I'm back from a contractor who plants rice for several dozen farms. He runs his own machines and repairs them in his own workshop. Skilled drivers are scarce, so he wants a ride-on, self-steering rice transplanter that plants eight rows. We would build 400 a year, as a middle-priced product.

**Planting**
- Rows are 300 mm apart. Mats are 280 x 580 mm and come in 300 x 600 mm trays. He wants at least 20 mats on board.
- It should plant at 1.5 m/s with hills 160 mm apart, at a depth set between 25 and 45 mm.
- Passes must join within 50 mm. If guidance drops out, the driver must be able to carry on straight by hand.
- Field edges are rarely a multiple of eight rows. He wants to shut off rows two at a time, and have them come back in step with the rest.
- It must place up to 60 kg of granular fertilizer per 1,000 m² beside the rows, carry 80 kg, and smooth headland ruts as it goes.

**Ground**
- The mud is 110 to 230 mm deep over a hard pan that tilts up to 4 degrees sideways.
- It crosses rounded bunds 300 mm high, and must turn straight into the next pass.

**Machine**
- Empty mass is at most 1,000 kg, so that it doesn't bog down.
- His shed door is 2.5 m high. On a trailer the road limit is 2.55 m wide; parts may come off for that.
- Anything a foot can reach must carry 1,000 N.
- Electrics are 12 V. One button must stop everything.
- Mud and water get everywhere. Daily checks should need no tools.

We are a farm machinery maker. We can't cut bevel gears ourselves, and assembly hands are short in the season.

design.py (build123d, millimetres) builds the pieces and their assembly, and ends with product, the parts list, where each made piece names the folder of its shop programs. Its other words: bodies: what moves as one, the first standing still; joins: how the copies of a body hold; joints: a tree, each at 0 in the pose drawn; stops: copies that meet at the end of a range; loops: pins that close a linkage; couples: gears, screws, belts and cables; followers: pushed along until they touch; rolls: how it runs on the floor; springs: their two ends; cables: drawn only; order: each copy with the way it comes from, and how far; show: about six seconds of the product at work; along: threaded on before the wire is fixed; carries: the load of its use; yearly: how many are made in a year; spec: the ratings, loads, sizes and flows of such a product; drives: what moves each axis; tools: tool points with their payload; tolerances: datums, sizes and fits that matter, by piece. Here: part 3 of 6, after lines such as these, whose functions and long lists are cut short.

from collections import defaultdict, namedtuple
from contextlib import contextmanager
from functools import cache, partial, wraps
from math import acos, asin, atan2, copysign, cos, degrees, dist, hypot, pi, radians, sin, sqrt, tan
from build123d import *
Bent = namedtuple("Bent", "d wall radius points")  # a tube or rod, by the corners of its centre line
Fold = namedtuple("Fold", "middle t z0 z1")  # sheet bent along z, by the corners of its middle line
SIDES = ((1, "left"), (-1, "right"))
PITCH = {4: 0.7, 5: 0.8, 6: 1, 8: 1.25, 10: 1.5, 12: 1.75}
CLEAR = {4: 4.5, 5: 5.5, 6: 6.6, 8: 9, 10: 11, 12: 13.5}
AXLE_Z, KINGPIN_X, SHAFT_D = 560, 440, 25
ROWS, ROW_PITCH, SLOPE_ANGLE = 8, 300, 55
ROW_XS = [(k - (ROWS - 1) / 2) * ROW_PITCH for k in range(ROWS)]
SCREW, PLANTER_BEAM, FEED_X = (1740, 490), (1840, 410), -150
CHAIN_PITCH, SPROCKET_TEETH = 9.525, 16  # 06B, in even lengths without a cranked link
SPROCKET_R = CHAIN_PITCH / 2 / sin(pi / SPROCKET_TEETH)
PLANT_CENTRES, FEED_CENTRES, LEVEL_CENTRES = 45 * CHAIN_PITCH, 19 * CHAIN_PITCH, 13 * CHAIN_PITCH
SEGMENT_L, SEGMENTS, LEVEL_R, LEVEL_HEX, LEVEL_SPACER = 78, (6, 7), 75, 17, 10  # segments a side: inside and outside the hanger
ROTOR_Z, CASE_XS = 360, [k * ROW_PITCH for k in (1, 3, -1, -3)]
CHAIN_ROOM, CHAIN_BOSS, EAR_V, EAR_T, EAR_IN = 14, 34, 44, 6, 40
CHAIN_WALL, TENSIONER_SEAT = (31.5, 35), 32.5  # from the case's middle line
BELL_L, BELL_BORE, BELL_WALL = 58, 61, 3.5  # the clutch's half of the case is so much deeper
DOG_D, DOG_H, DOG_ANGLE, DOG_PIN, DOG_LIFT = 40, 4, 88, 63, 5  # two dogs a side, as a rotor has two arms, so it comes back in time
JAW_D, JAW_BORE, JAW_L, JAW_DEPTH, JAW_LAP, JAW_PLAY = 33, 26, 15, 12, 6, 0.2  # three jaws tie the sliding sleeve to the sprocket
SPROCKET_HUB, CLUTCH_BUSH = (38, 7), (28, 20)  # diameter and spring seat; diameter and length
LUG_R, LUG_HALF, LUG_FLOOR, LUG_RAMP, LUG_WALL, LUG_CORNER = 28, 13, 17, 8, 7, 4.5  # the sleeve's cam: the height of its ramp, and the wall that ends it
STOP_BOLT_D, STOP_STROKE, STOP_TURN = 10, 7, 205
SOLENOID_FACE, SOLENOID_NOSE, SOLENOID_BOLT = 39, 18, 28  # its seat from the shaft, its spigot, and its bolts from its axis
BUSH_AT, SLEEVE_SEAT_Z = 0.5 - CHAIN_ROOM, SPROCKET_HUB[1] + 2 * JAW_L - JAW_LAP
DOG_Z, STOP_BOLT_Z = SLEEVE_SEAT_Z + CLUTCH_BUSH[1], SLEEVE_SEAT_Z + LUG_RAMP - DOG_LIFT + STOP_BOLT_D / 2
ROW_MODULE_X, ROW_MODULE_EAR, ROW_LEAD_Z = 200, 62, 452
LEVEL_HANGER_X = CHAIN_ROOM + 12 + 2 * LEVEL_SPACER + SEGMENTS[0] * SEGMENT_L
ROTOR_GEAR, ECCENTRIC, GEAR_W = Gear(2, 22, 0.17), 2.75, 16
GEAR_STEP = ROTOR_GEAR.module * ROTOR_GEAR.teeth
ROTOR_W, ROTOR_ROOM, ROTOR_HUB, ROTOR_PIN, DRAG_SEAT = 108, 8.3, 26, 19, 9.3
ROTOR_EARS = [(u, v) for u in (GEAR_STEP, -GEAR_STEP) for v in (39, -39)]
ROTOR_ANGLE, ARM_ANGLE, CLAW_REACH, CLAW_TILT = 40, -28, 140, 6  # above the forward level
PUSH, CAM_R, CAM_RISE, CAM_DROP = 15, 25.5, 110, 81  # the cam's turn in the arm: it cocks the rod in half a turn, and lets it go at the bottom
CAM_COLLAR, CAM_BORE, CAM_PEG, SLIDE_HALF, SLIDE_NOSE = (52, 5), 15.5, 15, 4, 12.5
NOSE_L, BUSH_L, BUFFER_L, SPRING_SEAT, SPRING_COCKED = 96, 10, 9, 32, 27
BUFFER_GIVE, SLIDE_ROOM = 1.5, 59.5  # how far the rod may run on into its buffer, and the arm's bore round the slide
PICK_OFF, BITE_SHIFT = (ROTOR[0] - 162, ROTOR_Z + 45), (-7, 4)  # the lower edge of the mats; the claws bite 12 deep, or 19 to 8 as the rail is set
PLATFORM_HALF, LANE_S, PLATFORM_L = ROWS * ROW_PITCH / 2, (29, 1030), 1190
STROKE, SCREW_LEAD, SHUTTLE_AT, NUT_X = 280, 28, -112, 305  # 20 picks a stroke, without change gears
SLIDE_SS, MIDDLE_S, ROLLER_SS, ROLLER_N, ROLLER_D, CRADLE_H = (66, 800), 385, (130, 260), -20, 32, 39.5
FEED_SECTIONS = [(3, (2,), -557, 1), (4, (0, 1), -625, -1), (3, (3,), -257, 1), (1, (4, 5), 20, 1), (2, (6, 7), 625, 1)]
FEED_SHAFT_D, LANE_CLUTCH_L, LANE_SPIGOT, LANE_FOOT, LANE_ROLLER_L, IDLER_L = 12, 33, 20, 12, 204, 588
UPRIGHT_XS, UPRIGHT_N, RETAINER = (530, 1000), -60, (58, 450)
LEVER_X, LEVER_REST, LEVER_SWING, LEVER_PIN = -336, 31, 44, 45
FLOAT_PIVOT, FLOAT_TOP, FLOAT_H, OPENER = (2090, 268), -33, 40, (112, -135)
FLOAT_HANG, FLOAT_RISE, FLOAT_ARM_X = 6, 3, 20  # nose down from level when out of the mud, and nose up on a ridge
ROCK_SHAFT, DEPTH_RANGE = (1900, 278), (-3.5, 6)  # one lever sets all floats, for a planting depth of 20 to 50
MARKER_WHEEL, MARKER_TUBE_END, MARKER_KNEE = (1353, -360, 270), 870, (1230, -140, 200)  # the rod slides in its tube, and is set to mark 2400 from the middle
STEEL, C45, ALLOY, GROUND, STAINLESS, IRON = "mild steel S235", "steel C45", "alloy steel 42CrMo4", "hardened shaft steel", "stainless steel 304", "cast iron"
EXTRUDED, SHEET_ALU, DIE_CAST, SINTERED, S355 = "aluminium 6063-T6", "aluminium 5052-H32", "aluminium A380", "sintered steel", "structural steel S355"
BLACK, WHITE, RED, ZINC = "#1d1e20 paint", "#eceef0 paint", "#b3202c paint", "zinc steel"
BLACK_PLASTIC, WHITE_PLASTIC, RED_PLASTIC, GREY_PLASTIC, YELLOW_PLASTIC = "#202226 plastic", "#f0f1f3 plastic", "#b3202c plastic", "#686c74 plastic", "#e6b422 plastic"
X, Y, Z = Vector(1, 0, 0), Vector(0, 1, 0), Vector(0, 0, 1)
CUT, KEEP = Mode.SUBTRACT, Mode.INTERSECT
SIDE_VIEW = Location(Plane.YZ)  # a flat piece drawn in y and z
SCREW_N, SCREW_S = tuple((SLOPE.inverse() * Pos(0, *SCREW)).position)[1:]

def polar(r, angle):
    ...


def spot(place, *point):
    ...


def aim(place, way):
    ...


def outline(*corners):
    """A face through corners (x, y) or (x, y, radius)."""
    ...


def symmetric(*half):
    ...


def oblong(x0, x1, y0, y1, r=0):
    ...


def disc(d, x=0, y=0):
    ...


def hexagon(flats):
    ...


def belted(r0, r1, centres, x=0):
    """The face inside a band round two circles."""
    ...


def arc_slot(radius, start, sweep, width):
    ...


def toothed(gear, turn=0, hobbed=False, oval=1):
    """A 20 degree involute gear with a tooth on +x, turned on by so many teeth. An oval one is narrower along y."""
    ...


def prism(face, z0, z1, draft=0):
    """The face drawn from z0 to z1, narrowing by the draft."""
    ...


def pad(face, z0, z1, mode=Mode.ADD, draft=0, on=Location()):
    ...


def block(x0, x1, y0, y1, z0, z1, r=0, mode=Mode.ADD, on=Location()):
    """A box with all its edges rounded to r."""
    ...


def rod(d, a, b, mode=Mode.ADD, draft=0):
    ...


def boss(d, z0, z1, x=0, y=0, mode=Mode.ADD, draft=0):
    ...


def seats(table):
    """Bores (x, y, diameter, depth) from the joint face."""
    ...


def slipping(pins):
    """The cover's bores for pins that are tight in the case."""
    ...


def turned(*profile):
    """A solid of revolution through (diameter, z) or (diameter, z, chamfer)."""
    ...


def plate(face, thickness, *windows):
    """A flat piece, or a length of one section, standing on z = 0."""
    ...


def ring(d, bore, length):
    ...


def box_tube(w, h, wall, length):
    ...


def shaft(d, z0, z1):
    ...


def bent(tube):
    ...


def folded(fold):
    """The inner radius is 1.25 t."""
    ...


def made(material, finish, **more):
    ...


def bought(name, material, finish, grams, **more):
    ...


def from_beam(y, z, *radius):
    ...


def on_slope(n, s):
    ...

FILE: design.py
@made(STEEL, BLACK)
def make_float_hanger():
    """A bearing of the rock shaft. It is threaded on before the arms are welded."""
    y, z = ROCK_SHAFT
    corners = [(1827, 368, 12), (1827, 338, 12), (y - 16, z - 20, 16), (y + 24, z - 20, 16), (1903, 368, 12)]
    return plate(outline(*[from_beam(*c) for c in corners]), 8, disc(SHAFT_D + 0.3, *from_beam(y, z)))


BRACE_FOOT = (PLANTER_BEAM[0], PLANTER_BEAM[1] + 25)
BRACE_RUN = Vector(0, *on_slope(UPRIGHT_N - 4, 600)) - Vector(0, *BRACE_FOOT)

@made(STEEL, BLACK)
def make_roll_brace():
    """Takes the roll actuator's push from its upright straight down to the beam."""
    head = -UPRIGHT_XS[0] - 15
    return plate(outline((-965, 0), (-925, 0), (head, BRACE_RUN.length - 24), (head, BRACE_RUN.length + 24)), 10)


RAIL_TAB, RAIL_BOLT_S = 36, 10


@made(STEEL, BLACK)
def make_rail_tab():  # four bolts in these slots set the bite
    r = CLEAR[6] / 2
    return plate(oblong(-RAIL_TAB / 2, RAIL_TAB / 2, -6, 26), 5, oblong(-r, r, RAIL_BOLT_S + BITE_SHIFT[0] - r, RAIL_BOLT_S + BITE_SHIFT[1] + r, r))


@made(STEEL, BLACK)
def make_upright():
    return box_tube(30, 30, 2, SLIDE_SS[1] + 50)


@made(STEEL, BLACK)
def make_roll_lug():
    return plate(outline((-18, -20, 12), (40, -20), (40, 52), (-18, 18, 12)), 8)


@made(STEEL, BLACK)
def make_marker_plate():
    return plate(oblong(-72, 50, -45, 45, 8), 4)


@made(STEEL, BLACK)
def make_screw_bracket():
    reach = UPRIGHT_N - SCREW_N + 13
    return plate(outline((-36, -36, 34), (20, -36, 30), (reach, -20, 5), (reach, 50, 5), (-36, 36, 34)), 12, disc(47))


GUARD = Bent(22, 2, 50, [(0, 0, 0), (395, 0, 0), (395, 250, 0)])


@made(S355, "#c9ccd0 paint")
def make_guard():
    return bent(GUARD)


# ---------------------------------------------------------------- Planter drive

def chain_ears(centres):
    us = {PLANT_CENTRES: (EAR_IN, centres / 2, centres - EAR_IN), FEED_CENTRES: (EAR_IN, centres - EAR_IN), LEVEL_CENTRES: (0, centres - 20)}[centres]
    return [(u, v) for v in (EAR_V, -EAR_V) for u in us]


def chain_dowels(centres):
    return [(chain_ears(centres)[-1][0] - 28, v, 5, EAR_T) for v in (EAR_V, -EAR_V)]


def tensioner_span(centres):
    return 240 if centres == PLANT_CENTRES else 100


def chain_casting(centres):
    (inside, outside), span = CHAIN_WALL, tensioner_span(centres)
    with BuildPart() as part:
        pad(belted(outside, outside, centres), 0, CHAIN_ROOM + 3.5, draft=2)
        fillet(part.edges().group_by(Axis.Z)[-1], 3)
        for u, v, *_ in chain_ears(centres) + chain_dowels(centres):
            pad(oblong(u - 9, u + 9, copysign(25, v), v + copysign(8, v), 7), 0, EAR_T, draft=2)
        for u in (0, centres):
            boss(56, CHAIN_ROOM, CHAIN_BOSS, u, draft=2)
        pad(belted(inside, inside, centres), 0, CHAIN_ROOM, CUT, draft=3)
        pad(oblong((centres - span) / 2 - 0.3, (centres + span) / 2 + 0.3, -TENSIONER_SEAT - 0.2, TENSIONER_SEAT + 0.2), 0, 6.1, CUT, draft=2)  # the tensioner's seat
    return part.part


CHAIN_CASE_SEATS = [(0, 0, 47, CHAIN_ROOM + 12), (0, 0, 42, CHAIN_BOSS), (PLANT_CENTRES, 0, 47, CHAIN_BOSS), *chain_dowels(PLANT_CENTRES)]
FEED_CASE_SEATS = [(u, 0, d, depth) for u in (0, FEED_CENTRES) for _, _, d, depth in CHAIN_CASE_SEATS[:2]] + chain_dowels(FEED_CENTRES)
LEVEL_CASE_SEATS = [*CHAIN_CASE_SEATS[:2], (LEVEL_CENTRES, 0, 47, CHAIN_ROOM + 12), (LEVEL_CENTRES, 0, 42, CHAIN_BOSS), *chain_dowels(LEVEL_CENTRES)]


@made(DIE_CAST, "aluminium")
def make_chain_case_half():
    with BuildPart() as part:
        add(chain_casting(PLANT_CENTRES))
        seats(CHAIN_CASE_SEATS)
    return part.part


@made(DIE_CAST, "aluminium")
def make_feed_case_half():
    with BuildPart() as part:
        add(chain_casting(FEED_CENTRES))
        seats(FEED_CASE_SEATS)
    return part.part


@made(DIE_CAST, "aluminium")
def make_leveller_case_half():
    with BuildPart() as part:
        add(chain_casting(LEVEL_CENTRES))
        seats(LEVEL_CASE_SEATS)
    return part.part


BELL_ROOM = CHAIN_ROOM + BELL_L
BELL_SEATS = [(u, v, d, depth + BELL_L) for u, v, d, depth in CHAIN_CASE_SEATS[:2]]
SOLENOID_BOSSES = [(STOP_BOLT_Z, 27), *[(STOP_BOLT_Z + s * SOLENOID_BOLT, 12) for s, _ in SIDES]]


def clutch_casting(stock=0):
    """A planting case half with a bell for the clutch. The solenoid's bosses stand on -y."""
    with BuildPart() as part:
        add(chain_casting(PLANT_CENTRES))
        boss(BELL_BORE + 2 * BELL_WALL, CHAIN_ROOM, BELL_ROOM + BELL_WALL, draft=1.5)
        boss(56, BELL_ROOM, CHAIN_BOSS + BELL_L, draft=2)
        for z, d in SOLENOID_BOSSES:
            rod(d, (0, -26, z), (0, -SOLENOID_FACE - stock, z), draft=2)
        pad(belted(CHAIN_WALL[0], CHAIN_WALL[0], PLANT_CENTRES), 0, CHAIN_ROOM, CUT, draft=3)
        boss(BELL_BORE, CHAIN_ROOM, BELL_ROOM, mode=CUT, draft=1.5)
    return part.part


@made(DIE_CAST, "aluminium")
def make_clutch_case_half():
    with BuildPart() as part:
        add(clutch_casting())
        seats(BELL_SEATS + CHAIN_CASE_SEATS[2:])
        rod(SOLENOID_NOSE, (0, -SOLENOID_FACE, STOP_BOLT_Z), (0, 0, STOP_BOLT_Z), CUT)
    return part.part


SIMPLEX, DUPLEX = (0,), (-5.12, 5.12)  # the middle of each strand


def sprocket(bore, strands=SIMPLEX):
    step = 360 / SPROCKET_TEETH
    teeth = outline(*[polar(SPROCKET_R + rise, step * (k + f)) for k in range(SPROCKET_TEETH) for rise, f in ((-3.2, -0.36), (2, 0), (-3.2, 0.36))])
    with BuildPart() as part:
        boss(32, -CHAIN_ROOM, CHAIN_ROOM)
        for z in strands:
            pad(teeth, z - 2.6, z + 2.6)
        pad(bore, -CHAIN_ROOM, CHAIN_ROOM, CUT)
    return part.part


@bought("sprocket 06B-2, 16 teeth, bore 25", "steel", "steel", 165)
def make_feed_sprocket():
    return sprocket(disc(SHAFT_D), DUPLEX)


@bought("sprocket 06B-1, 16 teeth, bore 25", "steel", "steel", 110)
def make_line_sprocket():
    return sprocket(disc(SHAFT_D))


@bought("sprocket 06B-1, 16 teeth, bore 17", "steel", "steel", 160)
def make_rotor_sprocket():
    return sprocket(disc(17))


@bought("sprocket 06B-1, 16 teeth, hexagon bore 17", "steel", "steel", 155)
def make_leveller_sprocket():
    return sprocket(HEX_BORE)


def wedge(r, angle, play=0.0):
    """A gap between jaws or dogs, about +x. Its flanks are radial, and set back by half the play."""
    apex, (x, y) = -play / 2 / sin(radians(angle / 2)), polar(r, angle / 2)
    return outline((apex, 0), (apex + x, -y), (apex + 2 * r, 0), (apex + x, y))


JAW_GAPS = [Rot(0, 0, 120 * k) * wedge(JAW_D, 60, JAW_PLAY) for k in range(3)]
DOG_GAPS = [Rot(0, 0, 180 * k) * wedge(DOG_D, 180 - DOG_ANGLE) for k in range(2)]
TOOTH_HALF, TOOTH_TIP, ROLLER_SEAT = 2.6, SPROCKET_R + 2, 3.25  # 06B to ISO 606


def chain_teeth():
    """Each gap is a roller's seat, from which the flanks rise on the arc that a roller swings through."""
    step, edges = 360 / SPROCKET_TEETH, []
    centre, before = Vector(polar(SPROCKET_R, step / 2)), Vector(polar(SPROCKET_R, -step / 2))
    way, flank = (centre - before).normalized(), CHAIN_PITCH - ROLLER_SEAT
    foot = before + way * flank
    rise = degrees(acos((SPROCKET_R**2 + flank**2 - TOOTH_TIP**2) / (2 * SPROCKET_R * flank))) - 90 + step / 2
    middle, tip = (before + way.rotate(Axis.Z, -rise * k) * flank for k in (0.5, 1))
    for k in range(SPROCKET_TEETH):
        def at(p, side=1, tooth=k):
            return Vector(p.X, side * p.Y).rotate(Axis.Z, step * tooth)

        edges += [Edge.make_three_point_arc(at(foot, -1), at(middle, -1), at(tip, -1)), Edge.make_three_point_arc(at(tip, -1), at(X * TOOTH_TIP), at(tip)),
                  Edge.make_three_point_arc(at(tip), at(middle), at(foot)), Edge.make_three_point_arc(at(foot), at(centre * (1 - ROLLER_SEAT / SPROCKET_R)), at(foot, -1, k + 1))]
    return Face(Wire(edges))


def clutch_sprocket_blank(stock=0):
    (hub, seat), bore, floor = SPROCKET_HUB, CLUTCH_BUSH[0] - 2 * stock, BUSH_AT + CLUTCH_BUSH[1]
    return turned((bore, -CHAIN_ROOM, 0.5 + stock), (32, -CHAIN_ROOM), (32, 1 - CHAIN_ROOM), (hub, 1 - CHAIN_ROOM, 0.5), (hub, -TOOTH_HALF), (2 * TOOTH_TIP, -TOOTH_HALF), (2 * TOOTH_TIP, TOOTH_HALF),
                  (hub, TOOTH_HALF), (hub, seat), (JAW_D, seat), (JAW_D, seat + JAW_L, 0.5), (JAW_BORE, seat + JAW_L, 0.5), (JAW_BORE, floor), (bore, floor))


@made(C45, "steel")
def make_clutch_sprocket():
    """Runs free on the line shaft. Its tail bears on the inner ring of the case's bearing."""
    end = SPROCKET_HUB[1] + JAW_L
    with BuildPart() as part:
        add(clutch_sprocket_blank())
        pad(Face(disc(2 * TOOTH_TIP + 2).outer_wire(), [chain_teeth().outer_wire()]), -TOOTH_HALF, TOOTH_HALF, CUT)
        for gap in JAW_GAPS:
            pad(gap, end - JAW_DEPTH, end, CUT)
    return part.part


def clutch_sleeve_blank(stock=0):
    bore, length, lead = CLUTCH_BUSH[0] - 2 * stock, CLUTCH_BUSH[1], 0.5 + stock
    return turned((JAW_BORE, -JAW_L, 0.5), (JAW_D, -JAW_L, 0.5), (JAW_D, 0), (2 * LUG_R, 0), (2 * LUG_R, length), (DOG_D, length), (DOG_D, length + DOG_H), (bore, length + DOG_H, lead),
                  (bore, 0), (JAW_BORE, 0))


def lug_plan():
    """What is left of the sleeve's flange: its body, and the lug on +x."""
    with BuildSketch() as plan:
        Circle(LUG_R)
        add(oblong(0, 2 * LUG_R, -LUG_HALF, LUG_HALF), mode=KEEP)
        Circle(DOG_D / 2)
        fillet(vertices().filter_by(lambda v: 0 < v.X < LUG_FLOOR), 5.5)
    return plan.face()


def lug_way():
    """The stop bolt's way up the lug, in y and z: ramp, dwell and wall."""
    foot, dwell = LUG_RAMP - DOG_LIFT - 0.5, STOP_BOLT_D / 2 + 1
    return [(LUG_HALF + 4, foot), (LUG_HALF, foot), (dwell - LUG_WALL, LUG_RAMP), (-LUG_WALL, LUG_RAMP, LUG_CORNER), (-LUG_WALL, CLUTCH_BUSH[1] + DOG_H + 1)]


@made("case-hardening steel 16MnCr5", "steel")
def make_clutch_sleeve():
    """It turns with the sprocket, clockwise about z. Its ramp runs onto the stop bolt and draws it out of the dogs, and the wall then holds the rotors."""
    length, way = CLUTCH_BUSH[1], lug_way()
    with BuildPart() as part:
        add(clutch_sleeve_blank())
        pad(Face(disc(2 * LUG_R + 2).outer_wire(), [lug_plan().outer_wire()]), 0, length, CUT)
        pad(outline(*[(-c[0], *c[1:]) for c in way], (-way[0][0], way[-1][1])), LUG_FLOOR, LUG_R + 1, CUT, on=SIDE_VIEW)
        for gap in JAW_GAPS:
            pad(Rot(0, 0, 60) * gap, -JAW_L, JAW_DEPTH - JAW_L, CUT)
        for gap in DOG_GAPS:
            pad(gap, length, length + DOG_H, CUT)
    return part.part


def clutch_dog_blank():
    end = BELL_ROOM - DOG_Z
    return turned((SHAFT_D, DOG_H + 1), (CLUTCH_BUSH[0], DOG_H + 1), (CLUTCH_BUSH[0], 0), (DOG_D, 0), (DOG_D, end - 1, 0.5), (32, end - 1), (32, end), (SHAFT_D, end, 0.5))


@made(C45, "steel")
def make_clutch_dog():
    """Pinned on the line shaft, against the inner ring of the bell's bearing."""
    with BuildPart() as part:
        add(clutch_dog_blank())
        for gap in DOG_GAPS:
            pad(gap, 0, DOG_H, CUT)
    return part.part


@bought("wrapped composite bush 25 x 28 x 20", "steel", "bronze", 19)
def make_clutch_bush():
    """The bore is drawn as it stands once pressed in."""
    return ring(CLUTCH_BUSH[0] + 0.05, SHAFT_D + 0.08, CLUTCH_BUSH[1])


@bought("compression spring 2.5 x 39, 33 free, 3 active coils, closed and ground ends", "spring steel", "blackened steel", 22)
def make_clutch_spring():
    return ring(39, 34, SLEEVE_SEAT_Z - SPROCKET_HUB[1])


STOP_SOLENOID = "sealed locking solenoid 12 V, 40 W to pull in and 10 W to hold, stroke 7, 20 N return spring, hardened bolt 10 for 3 kN across, with position switch"
SOLENOID_D, SOLENOID_L, SOLENOID_FLANGE = 32, 68, 4


@bought(STOP_SOLENOID, "steel", ZINC, 330)
def make_stop_solenoid():
    """Without current its bolt is drawn back, and the rows plant."""
    with BuildPart() as part:
        pad(belted(8, 8, 2 * SOLENOID_BOLT, -SOLENOID_BOLT), 0, SOLENOID_FLANGE)
        add(turned((0, -8), (SOLENOID_NOSE - 0.04, -8, 0.6), (SOLENOID_NOSE - 0.04, 0), (SOLENOID_D, 0), (SOLENOID_D, SOLENOID_L, 2), (0, SOLENOID_L)))
        boss(STOP_BOLT_D + 0.05, -8, 40, mode=CUT)
        boss(16.1, 30 - STOP_STROKE, 50, mode=CUT)
    return part.part


@bought(STOP_SOLENOID, "steel", "steel", 55)
def make_stop_bolt():
    tip = LUG_R + 1 - SOLENOID_FACE
    return turned((0, tip), (STOP_BOLT_D, tip, 0.5), (STOP_BOLT_D, 30), (16, 30), (16, 50), (0, 50))


@bought("sealed CAN output module 12 V, eight outputs of 4 A with peak and hold, four switch inputs", "PA6", BLACK_PLASTIC, 220)
def make_row_module():
    with BuildPart() as part:
        pad(oblong(-ROW_MODULE_EAR - 9, ROW_MODULE_EAR + 9, -11, 11, 8), 0, 4)
        block(-48, 48, -24, 24, 0, 30, 3)
    return part.part


def chain(centres, strands=SIMPLEX):
    """Drawn as the band that its plates sweep, grooved for the teeth."""
    def band(rise):
        return belted(SPROCKET_R + rise, SPROCKET_R + rise, centres)

    with BuildPart() as part:
        for rise, mode in ((4.1, Mode.ADD), (-4.1, CUT)):
            pad(band(rise), strands[0] - 6, strands[-1] + 6, mode)
        for z in strands:
            pad(band(2.05), z - 2.86, z + 2.86, CUT)
    return part.part


@bought("roller chain 06B-1, 106 pitches", "steel", "blackened steel", 410)
def make_planting_chain():
    return chain(PLANT_CENTRES)


@bought("roller chain 06B-2, 54 pitches", "steel", "blackened steel", 400)
def make_feed_chain():
    return chain(FEED_CENTRES, DUPLEX)


@bought("roller chain 06B-1, 42 pitches", "steel", "blackened steel", 160)
def make_leveller_chain():
    return chain(LEVEL_CENTRES)


def tensioner(span, t):
    """A bowed blade, pressed nearly flat between the case and a new chain's slack run. It follows the chain as that wears."""
    end, crown = TENSIONER_SEAT, SPROCKET_R + 3.9 + t
    with BuildPart() as part:
        with BuildSketch():
            with BuildLine():
                for k in (0, t):
                    ThreePointArc((-span / 2, end - k), (0, crown - k), (span / 2, end - k))
                for s, _ in SIDES:
                    Line((s * span / 2, end), (s * span / 2, end - t))
            make_face()
        extrude(amount=6, both=True)
    return part.part


@bought("chain tensioner blade 240 x 12 x 0.8, bowed 45 when free", "spring steel", "blackened steel", 18, flexible=True)
def make_long_tensioner():
    return tensioner(tensioner_span(PLANT_CENTRES), 0.8)


@bought("chain tensioner blade 100 x 12 x 0.5, bowed 18 when free", "spring steel", "blackened steel", 5, flexible=True)
def make_short_tensioner():
    return tensioner(tensioner_span(FEED_CENTRES), 0.5)


LINE_HALF = max(CASE_XS) + CHAIN_BOSS + 2  # the right end is longer by a clutch's bell


@made(GROUND, "steel")
def make_line_shaft():
    return plate(disc(SHAFT_D), 2 * LINE_HALF + BELL_L)


FEED_SCREW = "self-reversing lead screw 30 x 28, stroke 280, with pawl nut"


@bought(FEED_SCREW, "steel", "steel", 4800)
def make_feed_screw():
    a, b, end = NUT_X - STROKE / 2 - 25, NUT_X + STROKE / 2 + 25, UPRIGHT_XS[0] + 29
    return turned((0, -end), (25, -end, 1), (25, a - 8), (38, a - 8), (38, a), (30, a), (30, b), (38, b), (38, b + 8), (25, b + 8), (25, end, 1), (0, end))


@bought(FEED_SCREW, "steel", "bronze", 600)
def make_feed_nut():
    with BuildPart() as part:
        block(-25, 25, -22, 34, -22, 22)
        rod(30.1, -X * 25, X * 25, CUT)
    return part.part


@made(C45, ZINC)
def make_feed_finger():
    return plate(belted(22, 6, 79), 12, disc(SHAFT_D + 0.2))


@made(GROUND, "steel")
def make_rotor_shaft():
    return shaft(17, -ROTOR_W - ROTOR_HUB, ROTOR_W + ROTOR_HUB)


SUN_SEAT, PLANET_SEAT, GEAR_GRIP = (24, 11), (15, 6.5), 0.04  # diameter, and the flat's distance from the axis; the gears are pressed on


@made(C45, "steel")
def make_sun_holder():
    gear = ROTOR_W - GEAR_W / 2
    with BuildPart() as part:
        add(turned((35, CHAIN_ROOM, 0.5), (47.06, CHAIN_ROOM, 0.8), (47.06, CHAIN_BOSS), (50, CHAIN_BOSS), (50, CHAIN_BOSS + 5, 0.5), (32, CHAIN_BOSS + 5), (32, gear - 16, 0.5),
                   (25, gear - 16), (25, gear, 0.3), (SUN_SEAT[0], gear), (SUN_SEAT[0], gear + GEAR_W, 0.5), (18, gear + GEAR_W), (18, CHAIN_ROOM + 11),
                   (29, CHAIN_ROOM + 11), (29, CHAIN_ROOM + 10), (35, CHAIN_ROOM + 10)))
        block(-13, 13, SUN_SEAT[1], 13, gear, gear + GEAR_W, mode=CUT)
    return part.part


def tight_bore(d, flat):
    d, flat = d - GEAR_GRIP, flat - GEAR_GRIP / 2
    half = sqrt(d * d / 4 - flat * flat)
    return Face(Wire([Edge.make_three_point_arc((-half, flat), (0, -d / 2), (half, flat)), Edge.make_line((half, flat), (-half, flat))]))


def eccentric_gear(bore, turn=0):
    return plate(Pos(-ECCENTRIC, 0) * toothed(ROTOR_GEAR, turn, oval=sqrt(1 - (2 * ECCENTRIC / GEAR_STEP) ** 2)), GEAR_W, bore)


@made(SINTERED, "blackened steel")
def make_sun_gear():
    return eccentric_gear(tight_bore(*SUN_SEAT))


@made(SINTERED, "blackened steel")
def make_idler_gear():
    return eccentric_gear(Rot(0, 0, 90) * disc(10.05), 0.5)


@made(SINTERED, "blackened steel")
def make_planet_gear():
    return eccentric_gear(tight_bore(*PLANET_SEAT))


@bought("wave spring washer 28 x 22 x 0.6 that clings in its bore, three waves, 1.9 high when free, 220 N at 1.3", "spring steel", "blackened steel", 1.1, flexible=True)
def make_drag_washer():
    """The planet always turns one way in its case. This washer's 0.3 N m and the arm seal's 0.3 keep both meshes on their driving flanks, and so take the backlash out of the claw."""
    t, middle, width = 0.6, 12.5, 3.04
    wave = DRAG_SEAT - GEAR_W / 2 + 0.2 - t
    with BuildPart() as part:
        for start in (0, 120, 240):
            loft([Rot(0, 0, a) * Pos(middle, 0, t / 2 + wave * sin(radians(1.5 * a)) ** 2) * Rot(90, 0, 0) * oblong(-width / 2, width / 2, -t / 2, t / 2) for a in range(start, start + 121, 10)])
    return part.part


@bought("ISO2338 10x32", "steel", "steel", 20)
def make_idler_pin():
    return shaft(10, 0, 32)


ARM_W, ARM_PIN = ROW_PITCH / 2 - ROTOR_W, 17  # from the rotor's joint to the claw, and on to the arm's cotter


@made(GROUND, "steel")
def make_planet_shaft():
    with BuildPart() as part:
        add(shaft(PLANET_SEAT[0], -DRAG_SEAT - 7, ARM_W + 24))
        block(-8, 8, PLANET_SEAT[1], 8, -DRAG_SEAT - 7, GEAR_W / 2, mode=CUT)
    return part.part


PLANET_US, IDLER_US = (2 * GEAR_STEP, -2 * GEAR_STEP), (GEAR_STEP, -GEAR_STEP)
IDLER_SEATS = [(u, 0, 10, 16) for u in IDLER_US]
ROTOR_CASE_SEATS = [(u, 0, 28, DRAG_SEAT + 7) for u in PLANET_US] + IDLER_SEATS + [(u, 0, 23, 17.3) for u in PLANET_US] + [(0, 0, 37, ROTOR_ROOM + 7), (0, 0, 32, 21)]
ROTOR_COVER_SEATS = [(u, 0, 28, ROTOR_ROOM + 7) for u in PLANET_US] + slipping(IDLER_SEATS) + [(u, 0, 23, ROTOR_HUB) for u in PLANET_US] + [(0, 0, 17, ROTOR_HUB)]


def rotor_casting(cover):
    with BuildPart() as part:
        pad(belted(32, 32, 4 * GEAR_STEP, PLANET_US[1]), 0, ROTOR_ROOM + 3, draft=2)
        fillet(part.edges().group_by(Axis.Z)[-1], 3)
        for u, v in ROTOR_EARS:
            pad(oblong(u - 8, u + 8, copysign(22, v), v + copysign(7, v), 6), 0, EAR_T, draft=2)
        for u in PLANET_US:
            boss(39 if cover else 35, ROTOR_ROOM, ROTOR_HUB if cover else 20, u, draft=2)
        for u in IDLER_US:
            boss(17, ROTOR_ROOM, 16, u, draft=2)
        boss(28 if cover else 44, ROTOR_ROOM, ROTOR_HUB if cover else 21, draft=2)
        pad(belted(29, 29, 4 * GEAR_STEP, PLANET_US[1]), 0, ROTOR_ROOM, CUT, draft=3)
    return part.part


@made(DIE_CAST, "aluminium")
def make_rotor_case():
    with BuildPart() as part:
        add(rotor_casting(False))
        seats(ROTOR_CASE_SEATS)
    return part.part


@made(DIE_CAST, "aluminium")
def make_rotor_cover():
    with BuildPart() as part:
        add(rotor_casting(True))
        seats(ROTOR_COVER_SEATS)
    return part.part


CAM_BASE, TOOTH = CAM_R - PUSH - BUFFER_GIVE - 0.2, (3, 2.5, 1.5)  # the buffer stops the tooth short of the base circle; the tooth's length, half width and corner


def push_cam(hand):
    """The slide's tooth falls along +x. From there the lobe rises as a half circle, and then dwells through the pick and the descent."""
    def at(r, angle):
        return polar(r, hand * angle)

    rise, edge, root = CAM_RISE - CAM_DROP, -degrees(asin(TOOTH[1] / CAM_R)), -22
    crest = Vector(at((CAM_BASE - CAM_R) / 2, rise)) + Vector(at((CAM_BASE + CAM_R) / 2, rise + 90))
    with BuildPart() as part:
        with BuildSketch():
            with BuildLine():
                ThreePointArc(at(CAM_BASE, root), at(CAM_BASE, 0), at(CAM_BASE, rise))
                ThreePointArc(at(CAM_BASE, rise), crest, at(CAM_R, rise + 180))
                ThreePointArc(at(CAM_R, rise + 180), at(CAM_R, -90), at(CAM_R, edge))
                Line(at(CAM_R, edge), at(CAM_BASE, root))
            make_face()
        extrude(amount=ARM_W - ROTOR_HUB - SLIDE_HALF - 0.3, dir=Z)
        boss(CAM_COLLAR[0], 0, CAM_COLLAR[1])  # the arm's seal runs on it
        boss(23.08, -8, 0)
        boss(CAM_BORE, -8, 30, mode=CUT)
    return part.part


@made(SINTERED, "blackened steel")
def make_push_cam():
    return push_cam(1)


@made(SINTERED, "blackened steel")
def make_mirrored_push_cam():
    return push_cam(-1)


def pushed_out(turn):
    """How far the rod stands out of its cocked place, at this turn of the cam."""
    if not CAM_RISE < turn < CAM_RISE + 180:
        return PUSH * (CAM_DROP < turn <= CAM_RISE)
    (ahead, aside), (_, half, corner) = polar((CAM_R - CAM_BASE) / 2, CAM_RISE + 180 - turn), TOOTH
    return CAM_R + corner - ahead - sqrt(((CAM_R + CAM_BASE) / 2 + corner) ** 2 - max(0, aside - half + corner) ** 2)


@made(SINTERED, "blackened steel", threads=[{"male": False, "d": 5, "pitch": PITCH[5], "from": [SLIDE_NOSE, 0, 0], "to": [SLIDE_NOSE - 5, 0, 0]}])
def make_cocking_slide():
    """It rides on the planet shaft, and its tooth reaches behind the cam."""
    length, half, corner = TOOTH
    with BuildPart() as part:
        pad(oblong(-CAM_R - length, SLIDE_NOSE, -11, 11, 8), -SLIDE_HALF, SLIDE_HALF)
        pad(belted(7.6, 7.6, PUSH + BUFFER_GIVE + 0.8, -PUSH - BUFFER_GIVE - 0.5), -SLIDE_HALF, SLIDE_HALF, CUT)
        pad(outline((-CAM_R - length, -half), (-CAM_R, -half, corner), (-CAM_R, half, corner), (-CAM_R - length, half)), -SLIDE_HALF, ROTOR_HUB + CAM_COLLAR[1] + 0.4 - ARM_W)
    return part.part


CLAW_SEAT = Pos(CLAW_REACH, 9, 0) * Rot(0, 0, -CLAW_TILT) * Pos(-CLAW_REACH, 0, 0) * Rot(-90, 0, 0)  # x along the claw, z up from its underside
ARM_MOUTH, ARM_SEAL = ROTOR_HUB + 0.8 - ARM_W, (60, 4)
ARM_BORES = [(12, NOSE_L - BUSH_L - 1), (11.7, SPRING_SEAT), (7.3, 26)]  # for bush, spring and rod: diameter, inner end


def arm_casting():
    """x runs along the push rod, z outward along the planet shaft."""
    with BuildPart() as part:
        nose = outline((15, -10), (NOSE_L, -10), *[(u, 9 + (CLAW_REACH - u) * tan(radians(CLAW_TILT))) for u in (NOSE_L, 15)])
        for way, side in ((11.5, 9.5), (ARM_MOUTH, -9.5)):
            boss(66, 0, way, draft=2)
            pad(nose, 0, side, draft=1)
        boss(25, 11, 24, draft=2)
        boss(58.6, ARM_MOUTH, 8, mode=CUT, draft=2)
    return part.part


@made("aluminium A356", "aluminium")
def make_planting_arm():
    with BuildPart() as part:
        add(arm_casting())
        boss(PLANET_SEAT[0], 0, 24, mode=CUT)
        boss(ARM_SEAL[0], ARM_MOUTH, ARM_MOUTH + ARM_SEAL[1], mode=CUT)
        boss(SLIDE_ROOM, ARM_MOUTH, SLIDE_HALF + 1, mode=CUT)
        for d, end in ARM_BORES:
            rod(d, X * end, X * (NOSE_L + 1), CUT)
    return part.part


@made("aluminium A356", "aluminium")
def make_mirrored_planting_arm():
    with BuildPart() as part:
        add(make_planting_arm.blank().mirror(Plane.XY))
    return part.part


ROD_END, ROD_COLLAR, ROD_THREAD = CLAW_REACH - PUSH, (SPRING_SEAT + SPRING_COCKED, NOSE_L - BUSH_L - BUFFER_L - PUSH), (SLIDE_NOSE - 4.5, SLIDE_NOSE - 0.8)


def push_rod(thread_d):
    """As it stands cocked, from the planet shaft's axis. Fired, its fork is flush with the claw's tips."""
    (a, b), (tip, neck), shank = ROD_COLLAR, ROD_THREAD, 4.48
    thread = [(thread_d, tip), (thread_d, neck), (shank, neck)] if thread_d else [(shank, tip)]
    return turned((0, tip), *thread, (shank, SLIDE_NOSE), (7, SLIDE_NOSE), (7, a), (11.4, a), (11.4, b), (7, b), (7, ROD_END - 8), (6.05, ROD_END - 8), (6.05, ROD_END, 0.4), (0, ROD_END))


@made(STAINLESS, "stainless steel", threads=[{"male": True, "d": 5, "pitch": PITCH[5], "from": [0, 0, ROD_THREAD[0]], "to": [0, 0, ROD_THREAD[1]]}])
def make_push_rod():
    return push_rod(5)


@bought("polyurethane rubber buffer 7 x 11 x 9, 95 Shore A", "rubber", "black rubber", 0.6)
def make_rod_buffer():
    return ring(11, 7.1, BUFFER_L)


@bought("flanged sintered bush 7 x 12 x 12 with wiper", "sintered bronze", "bronze", 9)
def make_rod_bush():
    """Its press fit takes the buffer's blow. The bore is sized after pressing."""
    tight = ARM_BORES[0][0] + 0.05
    return turned((7.06, -BUSH_L), (tight, -BUSH_L, 0.4), (tight, 0), (15, 0), (15, 2), (7.06, 2))


@made("sintered stainless steel", "stainless steel")
def make_push_fork():
    return plate(symmetric((7, -7, 3), (7, 8, 0.6), (3, 8, 0.6), (3, 5.5, 0.6)), 8, disc(6))


ROD_SPRING = "compression spring 1.2 x 11, 62 free, 16 active coils, closed ends"  # 42 N cocked and 24 N fired: the stroke takes 8 ms


@bought(ROD_SPRING, "stainless spring steel 301", "stainless steel", 5)
def make_rod_spring():
    return ring(11, 8.6, SPRING_COCKED)


@bought(ROD_SPRING + ", in the rising arm", "stainless spring steel 301", "stainless steel", 5)
def make_rising_rod_spring():
    return ring(11, 8.6, SPRING_COCKED + pushed_out(180))


@made("stainless steel 420", "stainless steel")
def make_claw():
    half = [(CLAW_REACH - 45, 2.5, 2), (CLAW_REACH, 4), (CLAW_REACH, 6), (CLAW_REACH - 50, 7.5), (30, 7.5, 3)]
    return plate(outline(*half, *[(c[0], -c[1], *c[2:]) for c in half[::-1]]), 2)


# ---------------------------------------------------------------- Seedling platform

RAIL_HALF, SLOT_W, SLOT_TOP = PLATFORM_HALF + STROKE / 2 + 5, 24, 21


def pick_off_section():
    """The lip for the mats, a foot, and a hollow backbone under the lanes, which the claws' slots leave whole."""
    edge = outline((25, -4), (25, 0), (0, 0), (0, 24), (-3.5, 24), (-3.5, 43), (-23, 43), (-23, 24), (-45, 24), (-45, 0), (-41, 0), (-41, 20), (-4, 20), (-4, -4))
    return Face(edge.outer_wire(), [oblong(-20, -6.5, 24, 40).outer_wire()])


def pick_off_rail(s):
    with BuildPart() as part:
        pad(pick_off_section(), *sorted((0, s * RAIL_HALF)))
        for x in ROW_XS[ROWS // 2:]:
            block(-46, 26, -5, SLOT_TOP, s * x - SLOT_W / 2, s * x + SLOT_W / 2, mode=CUT)
    return part.part


@made(EXTRUDED, "aluminium")
def make_left_pick_off_rail():  # the rail is in two halves
    return pick_off_rail(1)


@made(EXTRUDED, "aluminium")
def make_right_pick_off_rail():
    return pick_off_rail(-1)


@made(STAINLESS, "stainless steel")
def make_rail_splice():
    return plate(oblong(-105, 105, -6, 24, 4), 5)


@made(EXTRUDED, "aluminium")
def make_slide_rail():
    return plate(outline((-3, -15), (-3, 15), (-30, 15), (-30, 22), (-33, 22), (-33, -22), (-30, -22), (-30, -15)), 2 * PLATFORM_HALF, oblong(-30, -6, -12, 12, 1))


SHOE_NECK, SHOE_SLOT = 15.4, (-29.6, -33.1, 22.3)  # half width; roof, floor and half width


@made("acetal (POM)", BLACK_PLASTIC)
def make_slide_shoe():
    roof, floor, wide = SHOE_SLOT
    half = [(-45, 38), (-24, 38), (-24, SHOE_NECK), (roof, SHOE_NECK), (roof, wide), (floor, wide)]
    return plate(outline(*half, *[(n, -s) for n, s in half[::-1]]), 30)


@made(EXTRUDED, "aluminium")
def make_middle_rail():
    return box_tube(30, 30, 3, 2 * PLATFORM_HALF)


@made(EXTRUDED, "aluminium")
def make_top_rail():
    return box_tube(20, 60, 3, 2 * PLATFORM_HALF)


@made(SHEET_ALU, RED)
def make_platform_side():
    n, s = RETAINER
    return plate(outline((2, 6, 3), (42, 6, 8), (42, s - 70, 20), (n + 14, s - 20, 10), (n + 14, s + 20, 10), (42, s + 70, 20), (42, LANE_S[1] + 35, 15), (-22, LANE_S[1] + 35, 5),
                         (-22, 420, 5), (-38, 400, 5), (-38, 112, 5), (-22, 106, 3), (-22, 49, 1), (2, 49, 3)), 4, *[disc(12.25, ROLLER_N, s) for s in ROLLER_SS])


BELT_XS, BELT_W = (-100, 20), 80


def lane_section():
    half = ROW_PITCH / 2 - 0.5
    ribs = [p for x in (125, 108, 10, -10, -108, -125) for p in ((x + 2, 0), (x + 1, 2), (x - 1, 2), (x - 2, 0))]
    return outline((-half, -3), (half, -3), (half, 0), *ribs, (-half, 0))


@made("ASA", WHITE_PLASTIC)
def make_lane():
    """x across, y down the slope, z off the platform."""
    with BuildPart() as part:
        pad(lane_section(), *LANE_S, on=Rot(90, 0, 0))
        for x in BELT_XS:
            pad(oblong(x - 0.4, x + BELT_W + 0.4, -ROLLER_SS[1] - 22, 22 - ROLLER_SS[0], 3), -5, 5, CUT)
    return part.part


@made("ASA", RED_PLASTIC)
def make_lane_divider():
    """Leaves 284 for the standard mat of 280 x 580."""
    return plate(outline((-8, 0), (-6, 32), (6, 32), (8, 0), (5.5, 0), (3.7, 29.5), (-3.7, 29.5), (-5.5, 0)), LANE_S[1] - LANE_S[0])


@made("PP", RED_PLASTIC)
def make_lane_extension():
    """x across, y down the slope from its upper end, z off the platform."""
    length, half = PLATFORM_L - LANE_S[1] - 1, ROW_PITCH / 2 - 1
    with BuildPart() as part:
        with BuildSketch():
            add(symmetric((half, 0, 25), (half, length, 3)))
            with Locations(*[(x, 68) for x in (-84, 0, 84)]):
                SlotOverall(95, 22, rotation=90, mode=CUT)
        extrude(amount=3)
        for s, _ in SIDES:
            pad(oblong(s * (half - 5), s * (half - 1.5), 26, length - 4), 3, 33, draft=1)
    return part.part


CLUTCH_GAP, FEED_STOP_X, BACKSTOP_BOLT = (-13, 24), 8, (-10, 70)  # from the feed lever
IDLER_JOINT = 6.5  # the flanges of a plug and a bush, and their play
ROLLER_HALF, OUTER_SECTION = 2 * IDLER_L + 1.5 * IDLER_JOINT, FEED_SECTIONS[-1][2]
FEED_SHAFT_HALF, PAIR_ROLLER_L = OUTER_SECTION + LANE_SPIGOT, ROLLER_HALF - OUTER_SECTION

@made(EXTRUDED, "aluminium")
def make_feed_roller():
    """The idler of two lanes."""
    return ring(ROLLER_D, ROLLER_D - 6, IDLER_L)


@made(EXTRUDED, "aluminium")
def make_pair_roller():
    """Drives the belts of two lanes."""
    return ring(ROLLER_D, ROLLER_D - 6, PAIR_ROLLER_L)


@made(EXTRUDED, "aluminium")
def make_lane_roller():
    """One lies on each side of the indexing clutch."""
    return ring(ROLLER_D, ROLLER_D - 6, LANE_ROLLER_L)


@made(STAINLESS, "stainless steel")
def make_feed_shaft():
    return plate(disc(FEED_SHAFT_D), 2 * FEED_SHAFT_HALF)


@bought("ribbed roller end bush for tube 32 x 3, bore 12, 15 long", "acetal (POM)", BLACK_PLASTIC, 9)
def make_roller_bush():  # its ribs are drawn as they lie pressed
    bore, ribs = FEED_SHAFT_D + 0.2, ROLLER_D - 5.95
    return turned((bore, -3, 0.5), (ROLLER_D, -3, 0.5), (ROLLER_D, 0), (ribs, 0), (ribs, 12, 0.8), (bore, 12, 0.5))


LANE_CLUTCH = "sealed electric tooth clutch 12 V 5 W, 6 N m, engaged by its spring and released by current, bore 12, with tube spigot and torque arm"
LANE_ARM, LANE_TEETH = MIDDLE_S - 15 - ROLLER_SS[1], 12


@bought(LANE_CLUTCH, "steel", ZINC, 190)
def make_lane_clutch_housing():
    """Its roller starts on z = 0. The arm carries the solenoid, and reaches up to the middle rail."""
    with BuildPart() as part:
        boss(ROLLER_D, -20.9, -3.1)
        block(-12, 12, 0, LANE_ARM, -6.1, -3.1)
        block(-12, 12, LANE_ARM - 3, LANE_ARM, -6.1, LANE_FOOT + 8)
        block(-14, 14, 12, 62, -27, -3.1, 2)
        boss(20.04, -30, 0, mode=CUT)
    return part.part


def lane_clutch_hub(turn, *profile):
    """Its teeth are drawn in mesh, without the ring that lifts them out."""
    with BuildPart() as part:
        add(turned(*profile))
        for k in range(LANE_TEETH):
            pad(Rot(0, 0, (k + turn) * 360 / LANE_TEETH) * wedge(12, 180 / LANE_TEETH, 0.1), -14, -12, CUT)
    return part.part


@bought(LANE_CLUTCH, "steel", "steel", 45)
def make_lane_clutch_input():
    return lane_clutch_hub(0, (FEED_SHAFT_D, -LANE_CLUTCH_L, 0.5), (24, -LANE_CLUTCH_L, 0.5), (24, -21), (20, -21), (20, -12), (FEED_SHAFT_D, -12))


@bought(LANE_CLUTCH, "steel", "steel", 85)
def make_lane_clutch_output():
    bore, spigot = FEED_SHAFT_D + 0.1, ROLLER_D - 6.1
    return lane_clutch_hub(0.5, (bore, -14), (20, -14), (20, -3), (ROLLER_D, -3), (ROLLER_D, 0), (spigot, 0), (spigot, LANE_SPIGOT, 1), (bore, LANE_SPIGOT, 0.5))


@made("aluminium 6061-T6", "aluminium")
def make_roller_plug():
    return turned((0, 0), (ROLLER_D, 0, 0.5), (ROLLER_D, 3), (ROLLER_D - 6.1, 3), (ROLLER_D - 6.1, 24, 1), (0, 24))


@made("acetal (POM)", BLACK_PLASTIC)
def make_roller_cradle():
    """Bears both rollers between their ends, and holds them apart against the belts."""
    r = ROLLER_D / 2 + 0.3
    notches = [c for s in ROLLER_SS for c in ((-3, s - r), (ROLLER_N - r, s - r, r), (ROLLER_N - r, s + r, r), (-3, s + r))]
    low, high = ROLLER_SS[0] - 23, ROLLER_SS[1] + 23
    return plate(outline((-3, low), *notches, (-3, high), (-3 - CRADLE_H, high, 12), (-3 - CRADLE_H, low, 12)), 12)


@bought("studded rubber feed belt 80 x 355", "rubber", "black rubber", 130)
def make_feed_belt():
    """It is stretched over its rollers, and needs no take-up."""
    r, centres = ROLLER_D / 2, ROLLER_SS[1] - ROLLER_SS[0]
    return plate(belted(r + 5, r + 5, centres), BELT_W, belted(r, r, centres))


# The lever's roller clutch turns the shaft on; the backstop's holds it while a spring between backstop and lever swings the lever back
FEED_CLUTCH = "one-way indexing clutch 25 N m: hollow shaft 20 with bore 12, lever, backstop and enclosed return spring"


@bought(FEED_CLUTCH, "steel", "steel", 120)
def make_feed_clutch_shaft():
    a, b = CLUTCH_GAP
    return turned((FEED_SHAFT_D, a, 0.5), (ROLLER_D, a), (ROLLER_D, a + 3), (20, a + 3), (20, b - 3), (ROLLER_D, b - 3), (ROLLER_D, b), (24, b), (24, b + 12, 0.5), (FEED_SHAFT_D, b + 12, 0.5))


@bought(FEED_CLUTCH, "steel", ZINC, 100)
def make_feed_lever():
    with BuildPart() as part:
        boss(ROLLER_D, CLUTCH_GAP[0] + 3.1, FEED_STOP_X - 3.1)
        pad(belted(7, 5, 80), -3, 3)
        boss(6, 0, FEED_STOP_X + 6, LEVER_PIN)
        boss(20.02, *CLUTCH_GAP, mode=CUT)
    return part.part


@bought(FEED_CLUTCH, "steel", ZINC, 100)
def make_feed_backstop():
    u, v = BACKSTOP_BOLT
    with BuildPart() as part:
        boss(ROLLER_D, FEED_STOP_X - 3, CLUTCH_GAP[1] - 3.1)
        pad(belted(12, 9, hypot(u, v)), FEED_STOP_X - 3, FEED_STOP_X, on=Rot(0, 0, degrees(atan2(v, u))))
        boss(20.04, *CLUTCH_GAP, mode=CUT)
    return part.part


@made(SHEET_ALU, "aluminium")
def make_feed_stop():
    top = MIDDLE_S - 15 - ROLLER_SS[1]
    return plate(outline((-22, -36, 5), (-22, 30, 10), (12, 60, 10), (12, top), (-12, top), (-56, 30, 20), (-56, -36, 8)), 4, arc_slot(LEVER_PIN, 180 + LEVER_REST, -LEVER_SWING, 6.3))


NUT_BRACKET = Fold([(-35, MIDDLE_S + 18), (-35, MIDDLE_S - 35), (SCREW_N + 36, MIDDLE_S - 75), (SCREW_N + 36, SCREW_S - 20)], 4, -62, 62)
BRACKET_BOLT_XS, NUT_BOLTS = (-51, -27, 27, 51), [(x, s) for s in (-11, 11) for x in (-15, 15)]  # in the middle rail, and in the feed nut


@made(STEEL, BLACK)
def make_nut_bracket():
    return folded(NUT_BRACKET)


@made(STAINLESS, "stainless steel")
def make_retainer_bar():
    return plate(disc(14), 2 * PLATFORM_HALF)


MAT_RETAINER = Bent(5, 0, 20, [(s * 70, n, z) for s in (1, -1) for n, z in [(-9.5, 250), (-9.5, -100), (-26, -390)][::s]])


@made(STAINLESS, "stainless steel")
def make_mat_retainer():
    return bent(MAT_RETAINER)


# ---------------------------------------------------------------- Floats, levelling rotor and markers

FLOAT_WALL = 4


def float_body(inset=0):
    """From its pivot, seen from above; its top lies on z = 0."""
    face = symmetric((140, -375, 90), (140, -160, 25), (65, -160, 20), (65, 240, 45))
    face = Face(face.outer_wire().offset_2d(-inset)) if inset else face
    with BuildPart() as part:
        pad(face, -FLOAT_H / 2, -inset, draft=8)
        pad(face, -FLOAT_H / 2, inset - FLOAT_H, draft=8)
        fillet(part.edges().group_by(Axis.Z)[-1] + part.edges().group_by(Axis.Z)[0], 12 - inset)
    return part.part


@made("HDPE", "#33353a plastic")
def make_float():
    with BuildPart() as part:
        add(float_body())
        add(float_body(FLOAT_WALL), mode=CUT)
    return part.part


FLOAT_BRACKET = Fold([(-16, 1.5), (FLOAT_ARM_X - 1.8, 1.5), (FLOAT_ARM_X - 1.8, 48)], 3, -24, 34)


@made(STAINLESS, "stainless steel")
def make_float_bracket():
    return folded(FLOAT_BRACKET)


@bought("sealed inclination sensor 12 V with CAN, on its base plate", "aluminium", BLACK, 220)
def make_float_sensor():
    """The lift follows the centre float's angle."""
    with BuildPart() as part:
        pad(oblong(-80, 80, -14, 14, 6), 0, 3)
        pad(oblong(-60, 0, -80, 0, 6), 0, 3)
        pad(oblong(-55, -5, -75, -47, 4), 3, 24)
    return part.part


@made(STAINLESS, "stainless steel")
def make_opener_strap():
    x = OPENER[0]
    return plate(symmetric((x + 22, -65, 8), (x + 22, 22, 20), (x - 22, 22, 20), (x - 22, -35, 6)), 3, disc(32.3, x), disc(32.3, -x))


OPENER_D, OPENER_DEPTH, OPENER_MITRE = 32, 70, 35


@made(STAINLESS, "stainless steel")
def make_furrow_opener():
    with BuildPart() as part:
        boss(OPENER_D, -90, 30)
        boss(OPENER_D - 3, -90, 30, mode=CUT)
        block(-40, 40, -40, 40, -60, 0, mode=CUT, on=Pos(0, 0, -OPENER_DEPTH) * Rot(0, -OPENER_MITRE, 0))
    return part.part


@made(C45, BLACK)
def make_leveller_shaft():
    return plate(hexagon(LEVEL_HEX), 2 * (LEVEL_HANGER_X + 12 + SEGMENTS[1] * SEGMENT_L + 16))


@made("PP", YELLOW_PLASTIC)
def make_leveller_segment():
    half = SEGMENT_L / 2
    with BuildPart() as part:
        for way in (1, -1):
            boss(27, 0, way * half, draft=0.6)
            pad(outline(*[polar(r, 36 * k + a) for k in range(10) for r, a in ((LEVEL_R - 14, -11), (LEVEL_R, -5), (LEVEL_R, 5), (LEVEL_R - 14, 11))]), 0, way * 1.5)
            add([Rot(0, 0, 36 * k) * prism(oblong(LEVEL_R - 24, LEVEL_R - 2, -2, 2), 0, way * (half - 6), 1) for k in range(10)])
        for way in (1, -1):
            pad(hexagon(LEVEL_HEX + 1), way * half, 0, CUT, draft=0.6)
    return part.part


HEX_BEARING, HEX_BORE = "triple-lip sealed ball bearing 47 x 12 with hexagon bore 17", hexagon(LEVEL_HEX + 0.08)


@bought("rubber spacer 30 x 10, hexagon bore 17", "rubber", "black rubber", 6)
def make_leveller_spacer():
    """Takes up what the segments and the welded lugs are off in length."""
    return plate(disc(30), LEVEL_SPACER, hexagon(LEVEL_HEX))


@bought(HEX_BEARING, "steel", "steel", 45)
def make_leveller_bearing_inner():
    return plate(disc(30), 12, HEX_BORE)


@bought(HEX_BEARING, "steel", "steel", 70)
def make_leveller_bearing_outer():
    return ring(47, 30.1, 12)


@bought("clamp collar, hexagon bore 17", "steel", ZINC, 70)
def make_leveller_collar():
    return plate(disc(36), 12, hexagon(LEVEL_HEX))


MARKER_MOTOR = "worm gear motor 12 V 60 W, 30 N m, 7 rpm, self-locking, with end switches and CAN driver"


@bought(MARKER_MOTOR, "aluminium", BLACK, 1700)
def make_marker_motor():
    with BuildPart() as part:
        block(-40, 40, -40, 40, 0, 46, 6)
        rod(46, (0, -35, 24), (0, -140, 24))
        boss(16.1, 20, 47, mode=CUT)
        boss(31, 19.8, 30.2, mode=CUT)
    return part.part


@bought(MARKER_MOTOR, "steel", "steel", 140)
def make_marker_motor_shaft():
    return turned((0, 20), (30, 20), (30, 30), (16, 30), (16, 82, 0.5), (0, 82))


@made(STEEL, BLACK)
def make_marker_hub():
    return turned((16.1, -16, 0.5), (40, -16, 1), (40, 16, 1), (16.1, 16, 0.5))


@made(S355, BLACK)
def make_marker_tube():
    return ring(16, 12.4, MARKER_TUBE_END - 11)


@bought("telescopic tube clamp 16 on 12, with wing screw", "PA6-GF30", BLACK_PLASTIC, 30)
def make_marker_clamp():
    with BuildPart() as part:
        add(turned((16, -22), (26, -22, 2), (26, 22, 4), (12, 22), (12, 0), (16, 0)))
        block(8, 24, -7, 7, 2, 18, 2)
        block(15, 19, -22, -6, -2, 22, 1.5)
    return part.part


def marker_path(s):
    (x, y, z), (u, v, w) = MARKER_WHEEL, MARKER_KNEE
    return Bent(12, 2, 25, [(MARKER_TUBE_END - 170, 0, 0), (1035, 0, 0), (1085, v + 10, -s * w), (u, v, -s * w), (x - 60, y, -s * z), (x + 36, y, -s * z)])


@made(S355, BLACK)
def make_left_marker_rod():
    return bent(marker_path(1))


@made(S355, BLACK)
def make_right_marker_rod():
    return bent(marker_path(-1))


@made("PP", YELLOW_PLASTIC)
def make_marker_wheel():
    with BuildPart() as part:
        add(turned((216, 0), (216.5, -12), (221.5, -12), (222, 0), (221.5, 12), (216.5, 12)))
        spoke = prism(outline((8, -3), (138, -9), (138, 9), (8, 3)), -1.5, 1.5).fuse(*[prism(oblong(106, 146, -1.5, 1.5), 0, way, 1) for way in (24, -24)])
        add([Rot(0, 0, 30 + 60 * k) * spoke for k in range(6)])
        add(turned((12.7, -20), (18, -20), (18.5, 0), (18, 20), (12.7, 20), (12.3, 0)))
    return part.part


@bought("clamp collar 12", "steel", ZINC, 20)
def make_marker_collar():
    return ring(24, 12, 9)


# ---------------------------------------------------------------- Placing and fastening

PLACES, COUNTS, BODIES, BODY_OF, STEPS_OF = {}, defaultdict(int), defaultdict(list, frame=[]), {}, {}
JOINS, JOINTS, COUPLES, FOLLOWERS, LOOPS, STOPS, SPRINGS, DRIVES, CABLES, GROUPS, ORDER = ([] for _ in range(11))
BOX_SECTIONS = ("Frame rail", "Rack beam", "Step beam", "Short beam", "Seat rail", "Rack bar", "Upright", "Planter beam", "Hopper bearer", "Hopper outrigger")
NOW = {"frame": Location(), "body": "frame", "steps": ORDER}


@contextmanager
def within(frame=Location(), body=None, steps=None):
    """Places are given in this frame, and copies belong to this body."""
    before = dict(NOW)
    NOW.update(frame=NOW["frame"] * frame, body=body or NOW["body"], steps=NOW["steps"] if steps is None else steps)
    yield
    NOW.update(before)


def here(point):
    return [round(v, 4) for v in spot(NOW["frame"], *point)]


def toward(way):
    return [round(v, 7) for v in aim(NOW["frame"], way).normalized()]


def step(names, way):
    """A step of the assembly: the copies come from as far as the vector reaches, or along several."""
    if isinstance(way, list):
        how = {"path": [[round(v, 3) for v in aim(NOW["frame"], move)] for move in way]}
    else:
        how = {} if way is None else {"in_place": way} if isinstance(way, str) else {"from": toward(way), "travel": round(way.length)}
    NOW["steps"].append({"put": list(names), **how})
    STEPS_OF.update(dict.fromkeys(names, NOW["steps"]))


@contextmanager
def along_with(copy):
    """These steps come right after the copy's own."""
    steps, later = [], STEPS_OF[copy]
    with within(body=BODY_OF[copy], steps=steps):
        yield
    k = next(k for k, entry in enumerate(later) if copy in entry["put"]) + 1
    later[k:k] = steps


@contextmanager
def group(name, way, frame=Location(), body=None):
    """Built aside, and then put as one."""
    steps = []
    with within(frame, body, steps):
        yield
    name += f" {sum(g['group'].rpartition(' ')[0] == name for g in GROUPS) + 1}"
    GROUPS.append({"group": name, "steps": steps})
    step(["@" + name], way)


def join(copy, **joins):
    JOINS.extend([copy, other, kind] for kind, others in joins.items() for other in ([others] if isinstance(others, str) else others))


def place(make, where=Location(), body=None, **joins):
    COUNTS[make.title] += 1
    copy = f"{make.title}-{COUNTS[make.title]}"
    PLACES[copy], BODY_OF[copy] = NOW["frame"] * where, body or NOW["body"]
    BODIES[BODY_OF[copy]].append(copy)
    join(copy, **joins)
    return copy


def put(make, where=Location(), way=None, body=None, **joins):
    copy = place(make, where, body, **joins)
    step([copy], way)
    return copy


def put_all(make, places, way, **joins):
    return [put(make, where, way, **joins) for where in places]
